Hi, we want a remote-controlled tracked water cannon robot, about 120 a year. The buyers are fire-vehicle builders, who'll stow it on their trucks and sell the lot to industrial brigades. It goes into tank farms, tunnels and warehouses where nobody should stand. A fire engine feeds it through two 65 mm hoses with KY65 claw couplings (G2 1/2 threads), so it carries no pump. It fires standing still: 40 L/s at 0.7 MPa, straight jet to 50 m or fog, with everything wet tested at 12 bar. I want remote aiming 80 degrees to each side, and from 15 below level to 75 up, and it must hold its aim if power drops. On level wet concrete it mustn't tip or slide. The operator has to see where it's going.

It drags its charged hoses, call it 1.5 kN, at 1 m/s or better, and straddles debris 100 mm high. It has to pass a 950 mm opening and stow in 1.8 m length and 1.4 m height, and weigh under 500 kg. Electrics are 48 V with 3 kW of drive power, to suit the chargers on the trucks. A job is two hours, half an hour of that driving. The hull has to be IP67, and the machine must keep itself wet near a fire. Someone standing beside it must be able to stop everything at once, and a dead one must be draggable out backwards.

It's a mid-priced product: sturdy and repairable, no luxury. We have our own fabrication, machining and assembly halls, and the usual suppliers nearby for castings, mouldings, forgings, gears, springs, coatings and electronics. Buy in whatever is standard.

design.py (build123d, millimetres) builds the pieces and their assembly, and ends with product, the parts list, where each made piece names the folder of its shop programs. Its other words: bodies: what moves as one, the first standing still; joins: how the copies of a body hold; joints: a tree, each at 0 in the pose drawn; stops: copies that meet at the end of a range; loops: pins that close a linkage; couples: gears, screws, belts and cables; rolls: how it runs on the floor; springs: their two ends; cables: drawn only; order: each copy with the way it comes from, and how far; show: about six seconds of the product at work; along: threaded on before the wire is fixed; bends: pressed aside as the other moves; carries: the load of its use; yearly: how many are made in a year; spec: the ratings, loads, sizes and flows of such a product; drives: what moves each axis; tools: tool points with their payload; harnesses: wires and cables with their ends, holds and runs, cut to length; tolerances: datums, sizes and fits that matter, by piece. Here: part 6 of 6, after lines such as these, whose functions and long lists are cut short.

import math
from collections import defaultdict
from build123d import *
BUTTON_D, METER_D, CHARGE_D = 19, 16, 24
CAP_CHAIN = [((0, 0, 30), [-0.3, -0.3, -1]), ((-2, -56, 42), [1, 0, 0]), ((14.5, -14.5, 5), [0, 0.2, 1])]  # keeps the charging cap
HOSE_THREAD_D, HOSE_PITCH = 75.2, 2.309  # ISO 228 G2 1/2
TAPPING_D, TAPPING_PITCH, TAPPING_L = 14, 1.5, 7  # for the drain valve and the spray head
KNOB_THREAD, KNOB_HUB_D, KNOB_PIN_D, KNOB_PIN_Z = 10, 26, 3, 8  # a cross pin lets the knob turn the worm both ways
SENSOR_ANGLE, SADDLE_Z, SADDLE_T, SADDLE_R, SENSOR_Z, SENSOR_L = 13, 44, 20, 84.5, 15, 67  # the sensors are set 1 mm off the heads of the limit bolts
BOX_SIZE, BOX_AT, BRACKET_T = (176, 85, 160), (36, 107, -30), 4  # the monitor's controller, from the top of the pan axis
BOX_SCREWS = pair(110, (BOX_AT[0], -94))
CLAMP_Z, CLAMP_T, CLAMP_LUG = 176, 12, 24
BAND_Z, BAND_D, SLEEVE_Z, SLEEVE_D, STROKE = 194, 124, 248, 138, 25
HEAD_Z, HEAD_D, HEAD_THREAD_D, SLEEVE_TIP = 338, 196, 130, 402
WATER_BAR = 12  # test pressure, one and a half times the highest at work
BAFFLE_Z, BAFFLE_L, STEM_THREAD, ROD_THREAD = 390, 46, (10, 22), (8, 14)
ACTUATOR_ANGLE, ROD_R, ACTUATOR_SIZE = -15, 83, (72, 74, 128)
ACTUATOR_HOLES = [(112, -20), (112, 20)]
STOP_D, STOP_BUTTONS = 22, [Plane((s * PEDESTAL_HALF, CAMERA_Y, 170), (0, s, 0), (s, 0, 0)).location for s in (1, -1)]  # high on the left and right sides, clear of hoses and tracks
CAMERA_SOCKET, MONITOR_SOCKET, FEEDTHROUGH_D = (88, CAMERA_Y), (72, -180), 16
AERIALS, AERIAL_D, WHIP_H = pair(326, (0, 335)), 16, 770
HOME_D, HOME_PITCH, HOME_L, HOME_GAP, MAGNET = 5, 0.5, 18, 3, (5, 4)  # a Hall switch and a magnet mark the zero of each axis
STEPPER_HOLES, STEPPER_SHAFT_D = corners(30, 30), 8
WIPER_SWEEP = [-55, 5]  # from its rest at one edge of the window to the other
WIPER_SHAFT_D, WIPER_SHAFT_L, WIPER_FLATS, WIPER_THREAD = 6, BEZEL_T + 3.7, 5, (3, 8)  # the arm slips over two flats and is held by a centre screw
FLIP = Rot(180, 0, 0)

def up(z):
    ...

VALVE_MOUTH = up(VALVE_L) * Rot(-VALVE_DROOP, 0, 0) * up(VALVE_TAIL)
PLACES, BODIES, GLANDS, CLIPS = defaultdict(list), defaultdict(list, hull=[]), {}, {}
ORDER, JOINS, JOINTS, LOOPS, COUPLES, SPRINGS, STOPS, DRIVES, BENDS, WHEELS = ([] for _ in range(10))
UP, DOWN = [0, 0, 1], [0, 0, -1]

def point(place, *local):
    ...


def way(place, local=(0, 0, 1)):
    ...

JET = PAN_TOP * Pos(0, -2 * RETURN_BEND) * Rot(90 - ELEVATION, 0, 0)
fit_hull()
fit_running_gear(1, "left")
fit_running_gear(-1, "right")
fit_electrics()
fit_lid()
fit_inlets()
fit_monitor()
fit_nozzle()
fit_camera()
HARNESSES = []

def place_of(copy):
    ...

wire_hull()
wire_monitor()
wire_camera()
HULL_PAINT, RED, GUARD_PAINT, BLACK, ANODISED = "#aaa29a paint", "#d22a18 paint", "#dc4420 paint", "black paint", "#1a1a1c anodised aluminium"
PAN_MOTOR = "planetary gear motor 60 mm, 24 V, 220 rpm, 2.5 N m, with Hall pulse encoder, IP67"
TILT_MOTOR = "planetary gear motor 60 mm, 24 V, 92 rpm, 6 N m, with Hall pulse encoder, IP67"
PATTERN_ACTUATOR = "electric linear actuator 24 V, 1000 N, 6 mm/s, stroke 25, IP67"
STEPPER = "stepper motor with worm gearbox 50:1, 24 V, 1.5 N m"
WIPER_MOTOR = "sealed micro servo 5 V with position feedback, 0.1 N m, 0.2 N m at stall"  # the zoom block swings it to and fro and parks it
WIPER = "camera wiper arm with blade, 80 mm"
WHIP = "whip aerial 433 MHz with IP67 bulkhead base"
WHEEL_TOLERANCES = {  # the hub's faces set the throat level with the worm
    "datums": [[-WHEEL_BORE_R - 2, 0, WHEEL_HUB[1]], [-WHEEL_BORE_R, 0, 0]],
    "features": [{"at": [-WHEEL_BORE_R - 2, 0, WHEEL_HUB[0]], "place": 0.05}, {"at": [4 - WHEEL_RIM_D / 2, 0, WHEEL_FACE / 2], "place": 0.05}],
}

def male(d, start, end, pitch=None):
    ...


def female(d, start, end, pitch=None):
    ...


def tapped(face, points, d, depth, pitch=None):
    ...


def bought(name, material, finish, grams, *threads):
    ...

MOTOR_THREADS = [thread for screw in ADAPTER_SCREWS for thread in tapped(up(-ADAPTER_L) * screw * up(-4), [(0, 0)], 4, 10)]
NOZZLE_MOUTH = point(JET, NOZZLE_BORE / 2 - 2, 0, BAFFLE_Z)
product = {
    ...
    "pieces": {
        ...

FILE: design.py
        "Panel nut M19": bought("panel nut M19 x 1", "brass", "nickel", 6, female(19, 0, 4, 1)),
        "Panel nut M22": bought("panel nut M22 x 1", "brass", "nickel", 6, female(22, 0, 4, 1)),
        "Panel nut M24": bought("panel nut M24 x 1", "brass", "nickel", 6, female(24, 0, 4, 1)),
        "Power button": bought("latching push switch 19 mm with green ring lamp, IP67", "stainless steel", "#46d98a plastic", 25, male(BUTTON_D, 0, -30, 1)),
        "Voltmeter": bought("panel voltmeter 16 mm, 60 V, IP67", "PC", "white plastic", 12, male(METER_D, 0, -30, 1)),
        "Charge socket": bought("circular charging socket 2-pole 25 A with screw cap, IP67", "zinc alloy", "nickel", 95, male(CHARGE_D, 0, -30, 1)),
        "Battery vent": bought("membrane vent with burst disc for battery housings, M16 x 1, opens at 0.1 bar, IP67", "stainless steel", "stainless steel", 24, male(FEEDTHROUGH_D, 0, -12, 1)),
        "Emergency stop": bought("one-piece emergency stop button 22 mm, 1 NC 24 V 3 A, potted leads, IP67", "PA6", "red plastic", 45, male(STOP_D, 0, -45, 1)),
        "Camera feedthrough": bought("M12 bulkhead feedthrough socket, 8-pole, IP67", "brass", "nickel", 35, male(FEEDTHROUGH_D, 0, -22, 1)),
        "Monitor feedthrough": bought("M12 power bulkhead feedthrough socket, 4-pole, 12 A, IP67", "brass", "nickel", 35, male(FEEDTHROUGH_D, 0, -22, 1)),
        "Whip": bought(WHIP, "stainless steel", "stainless steel", 170, male(AERIAL_D, 0, -20, 1)),
        "Whip tip": bought(WHIP, "stainless steel", BLACK, 60),
        "Video aerial": bought("rod aerial 1.4 GHz with IP67 bulkhead base", "brass", "black plastic", 90, male(AERIAL_D, 0, -20, 1)),
        "Inlet valve": bought("flanged swivel inlet DN65 with check flap and face seal, 16 bar", "aluminium", ANODISED, 1700, *tapped(VALVE_MOUTH, [(0, 0)], HOSE_THREAD_D, 20, HOSE_PITCH)),
        "Hose coupling": bought("fire hose claw coupling KY65, G2 1/2", "aluminium", "aluminium", 520, male(HOSE_THREAD_D, 0, -18, HOSE_PITCH)),
        "Drain valve": bought("automatic drain valve M14 x 1.5, open under 0.3 bar, 16 bar", "stainless steel", "stainless steel", 48, male(TAPPING_D, 0, -TAPPING_L, TAPPING_PITCH)),
        "Spray head": bought("deflector spray nozzle M14 x 1.5, 4 mm orifice, 16 bar", "stainless steel", "stainless steel", 42, male(TAPPING_D, 0, -TAPPING_L, TAPPING_PITCH)),
        "Hand knob": bought("star knob 50, M10 threaded bush, DIN 6336, cross-drilled", "PA6", "black plastic", 35, female(KNOB_THREAD, 0, 18)),
        "Pan motor": bought(PAN_MOTOR, "steel", BLACK, 1550, *MOTOR_THREADS),
        "Pan motor shaft": bought(PAN_MOTOR, "steel", "steel", 50),
        "Tilt motor": bought(TILT_MOTOR, "steel", BLACK, 1550, *MOTOR_THREADS),
        "Tilt motor shaft": bought(TILT_MOTOR, "steel", "steel", 50),
        "Limit sensor": bought("inductive proximity sensor M8, range 2 mm, 24 V, IP67", "stainless steel", "stainless steel", 25, male(8, 0, SADDLE_Z + SADDLE_T - SENSOR_Z, 1)),
        "Monitor controller": bought("fire monitor controller 24 V 7.5 A: three motor drivers, two pulse and four limit inputs, RS-485, IP67", "aluminium", "#a9adad paint", 1900, *tapped(Pos(-BOX_AT[0], 0, -BOX_AT[2]) * Rot(90, 0, 0), BOX_SCREWS, 6, 12)),
        "Actuator case": bought(PATTERN_ACTUATOR, "aluminium", BLACK, 850, *tapped(Pos(-ROD_R, 0) * FLIP, ACTUATOR_HOLES, 6, 12)),
        "Actuator rod": bought(PATTERN_ACTUATOR, "stainless steel", "stainless steel", 100, male(8, HEAD_Z - CLAMP_Z - CLAMP_T, HEAD_Z - CLAMP_Z - CLAMP_T + 11)),
        "Stepper": bought(STEPPER, "zinc alloy", "zinc alloy", 210, *tapped(Pos(), STEPPER_HOLES, 3, 7)),
        "Stepper shaft": bought(STEPPER, "steel", "steel", 15),
        "Home sensor": bought("threaded Hall sensor M5 x 0.5, 5 V, IP67", "stainless steel", "stainless steel", 3, male(HOME_D, 0, HOME_L - 4, HOME_PITCH)),
        "Home magnet": bought("disc magnet N42, %d x %d, nickel-plated" % MAGNET, "steel", "nickel", 0.6),
        "Camera decoder": bought("pan-tilt decoder 24 V with two stepper drivers on a supply pin of their own, two home inputs, RS-485", "ABS", "black plastic", 45),
        "Zoom block": bought("zoom camera block 24 V 4 W with lamp and wiper outputs", "aluminium", BLACK, 260),
        "Lamp ring": bought("infrared LED ring with 14 lenses, 24 V 5 W", "PC", "#d8d8dc plastic", 60),
        "Wire plug": bought("slit cable sealing grommet for a 15 mm bore, cable 4 mm", "silicone", "black rubber", 1.6),
        "Window": bought("toughened glass window 50 x 4", "glass", "clear", 20),
        "Wiper motor": bought(WIPER_MOTOR, "steel", "nickel", 14),

        "Wiper shaft": bought(WIPER_MOTOR, "steel", "steel", 2.5, *tapped(up(WIPER_SHAFT_L), [(0, 0)], *WIPER_THREAD)),
        "Wiper": bought(WIPER, "stainless steel", "stainless steel", 6),
        "Wiper blade": bought(WIPER, "rubber EPDM", "black rubber", 0.1),
    },
    "bodies": dict(BODIES),
    "joins": JOINS,
    "joints": JOINTS,
    "stops": STOPS,
    "loops": LOOPS,
    "couples": COUPLES,
    "springs": SPRINGS,
    "bends": BENDS,
    # Worms of 55:1 pass on 45% of the monitor motors' work; their controller limits the peak.
    "drives": DRIVES,  # only the track motors have a brake: the other axes are held by self-locking worms and a lead screw
    "rolls": {"along": [0, -1, 0], "wheels": WHEELS},
    "tools": [{"on": "Baffle-1", "at": point(JET, 0, 0, BAFFLE_Z + BAFFLE_L), "payload_kg": 2}],
    "carries": [{"on": ["Nozzle body-1"], "newtons": 1500, "way": way(JET, DOWN)}],  # recoil at 40 L/s and 0.7 MPa
    # Abeam and 18 degrees down the recoil heels it by 1330 N m about the outer wheels, against 1430 N m of weight at 380 kg, or 1650 N m as added up and with water aboard.
    # Leaning on the springs can use up the smaller margin even on level ground, so the controller counts the motors' pulses and, beyond 45 degrees of pan, keeps the jet level or higher: 1140 N m.
    # Rails
    #   48 V drive: battery, 80 A fuse and contactor to the motor driver, 72 A.
    #   48 V auxiliary: the battery's 15 A outlet to the converter, 6 A. Charging: front socket to the battery, 54.6 V, 15 A.
    #   24 V monitor: converter and stop relay to the monitor controller, 7.5 A.
    #   24 V controls: converter to the control board, 1.5 A behind its 2 A fuse, for radio, video link, camera and fan. The board makes its own 5 V.
    #   24 V stop: from the controls through both stop buttons in series to the coils of contactor and stop relay and to the camera's stepper drivers, 0.6 A.
    # So either button cuts tracks, monitor, nozzle and camera drives without firmware; the brakes fall in.
    # Loads
    #   Track motors with their encoders and brakes: motor driver, by "Phases" and "Feedback".
    #   Pan and tilt motors with their encoders, nozzle actuator, four limit sensors: monitor controller, each by the cable of its name.
    #   Camera steppers, home sensors and zoom block: camera decoder, by "Camera pan motor" and "Camera head". Lamps and wiper servo: zoom block.
    #   Contactor coil and fan: control board, by "Controls". Stop buttons: by "Camera feed" and "Camera riser". Stop relay: by "Monitor feed".
    #   One RS-485 bus links board, motor driver, monitor controller and camera decoder.
    "harnesses": HARNESSES,
    "tolerances": {"Worm wheel": WHEEL_TOLERANCES},
    "cables": [{"d": 2, "finish": "stainless steel", "through": [["hull", point(place_of("Charge socket-1"), *at), heading] for at, heading in CAP_CHAIN]}],
    "order": ORDER,  # screws without a lock nut go in with medium thread locker; all ball bearings are the sealed kind, and the cartridges are packed with grease
    "show": [
        {"move": {"roll": 500, "camera pan": 45}, "seconds": 1.5},
        {"move": {"pan": 50, "tilt": -30, "camera tilt": 20}, "seconds": 1.3},
        {"move": {"pattern": STROKE, "wiper": WIPER_SWEEP[0]}, "seconds": 0.7},
        {"move": {"pan": -50, "tilt": 25, "camera pan": -50, "wiper": WIPER_SWEEP[1]}, "seconds": 1.8},
        {"move": {"pan": 0, "tilt": 0, "pattern": 0, "camera pan": 0, "camera tilt": 0, "wiper": 0}, "seconds": 1.2},
    ],
    "spec": {
        "grams": 380000, "size": [830, None, None], "volts": 48, "watts": 3000,
        "ip": 67,  # of the hull; pedestal and camera yoke only shed spray and drain
        "flows": [{"of": "water", "bar": WATER_BAR, "in": point(place_of(f"Hose coupling-{k}"), 0, 0, 20), "out": outlet}
                  for k, outlet in ((1, NOZZLE_MOUTH), (2, NOZZLE_MOUTH), (1, point(place_of("Spray head-1"), 0, 0, 6)))],
        "loads": [{"in": copy, "bar": WATER_BAR} for copy in ("Collector-1", "Feed pipe-1", "Riser-1", "Pan body-1", "Outlet elbow-1")],
    },
}
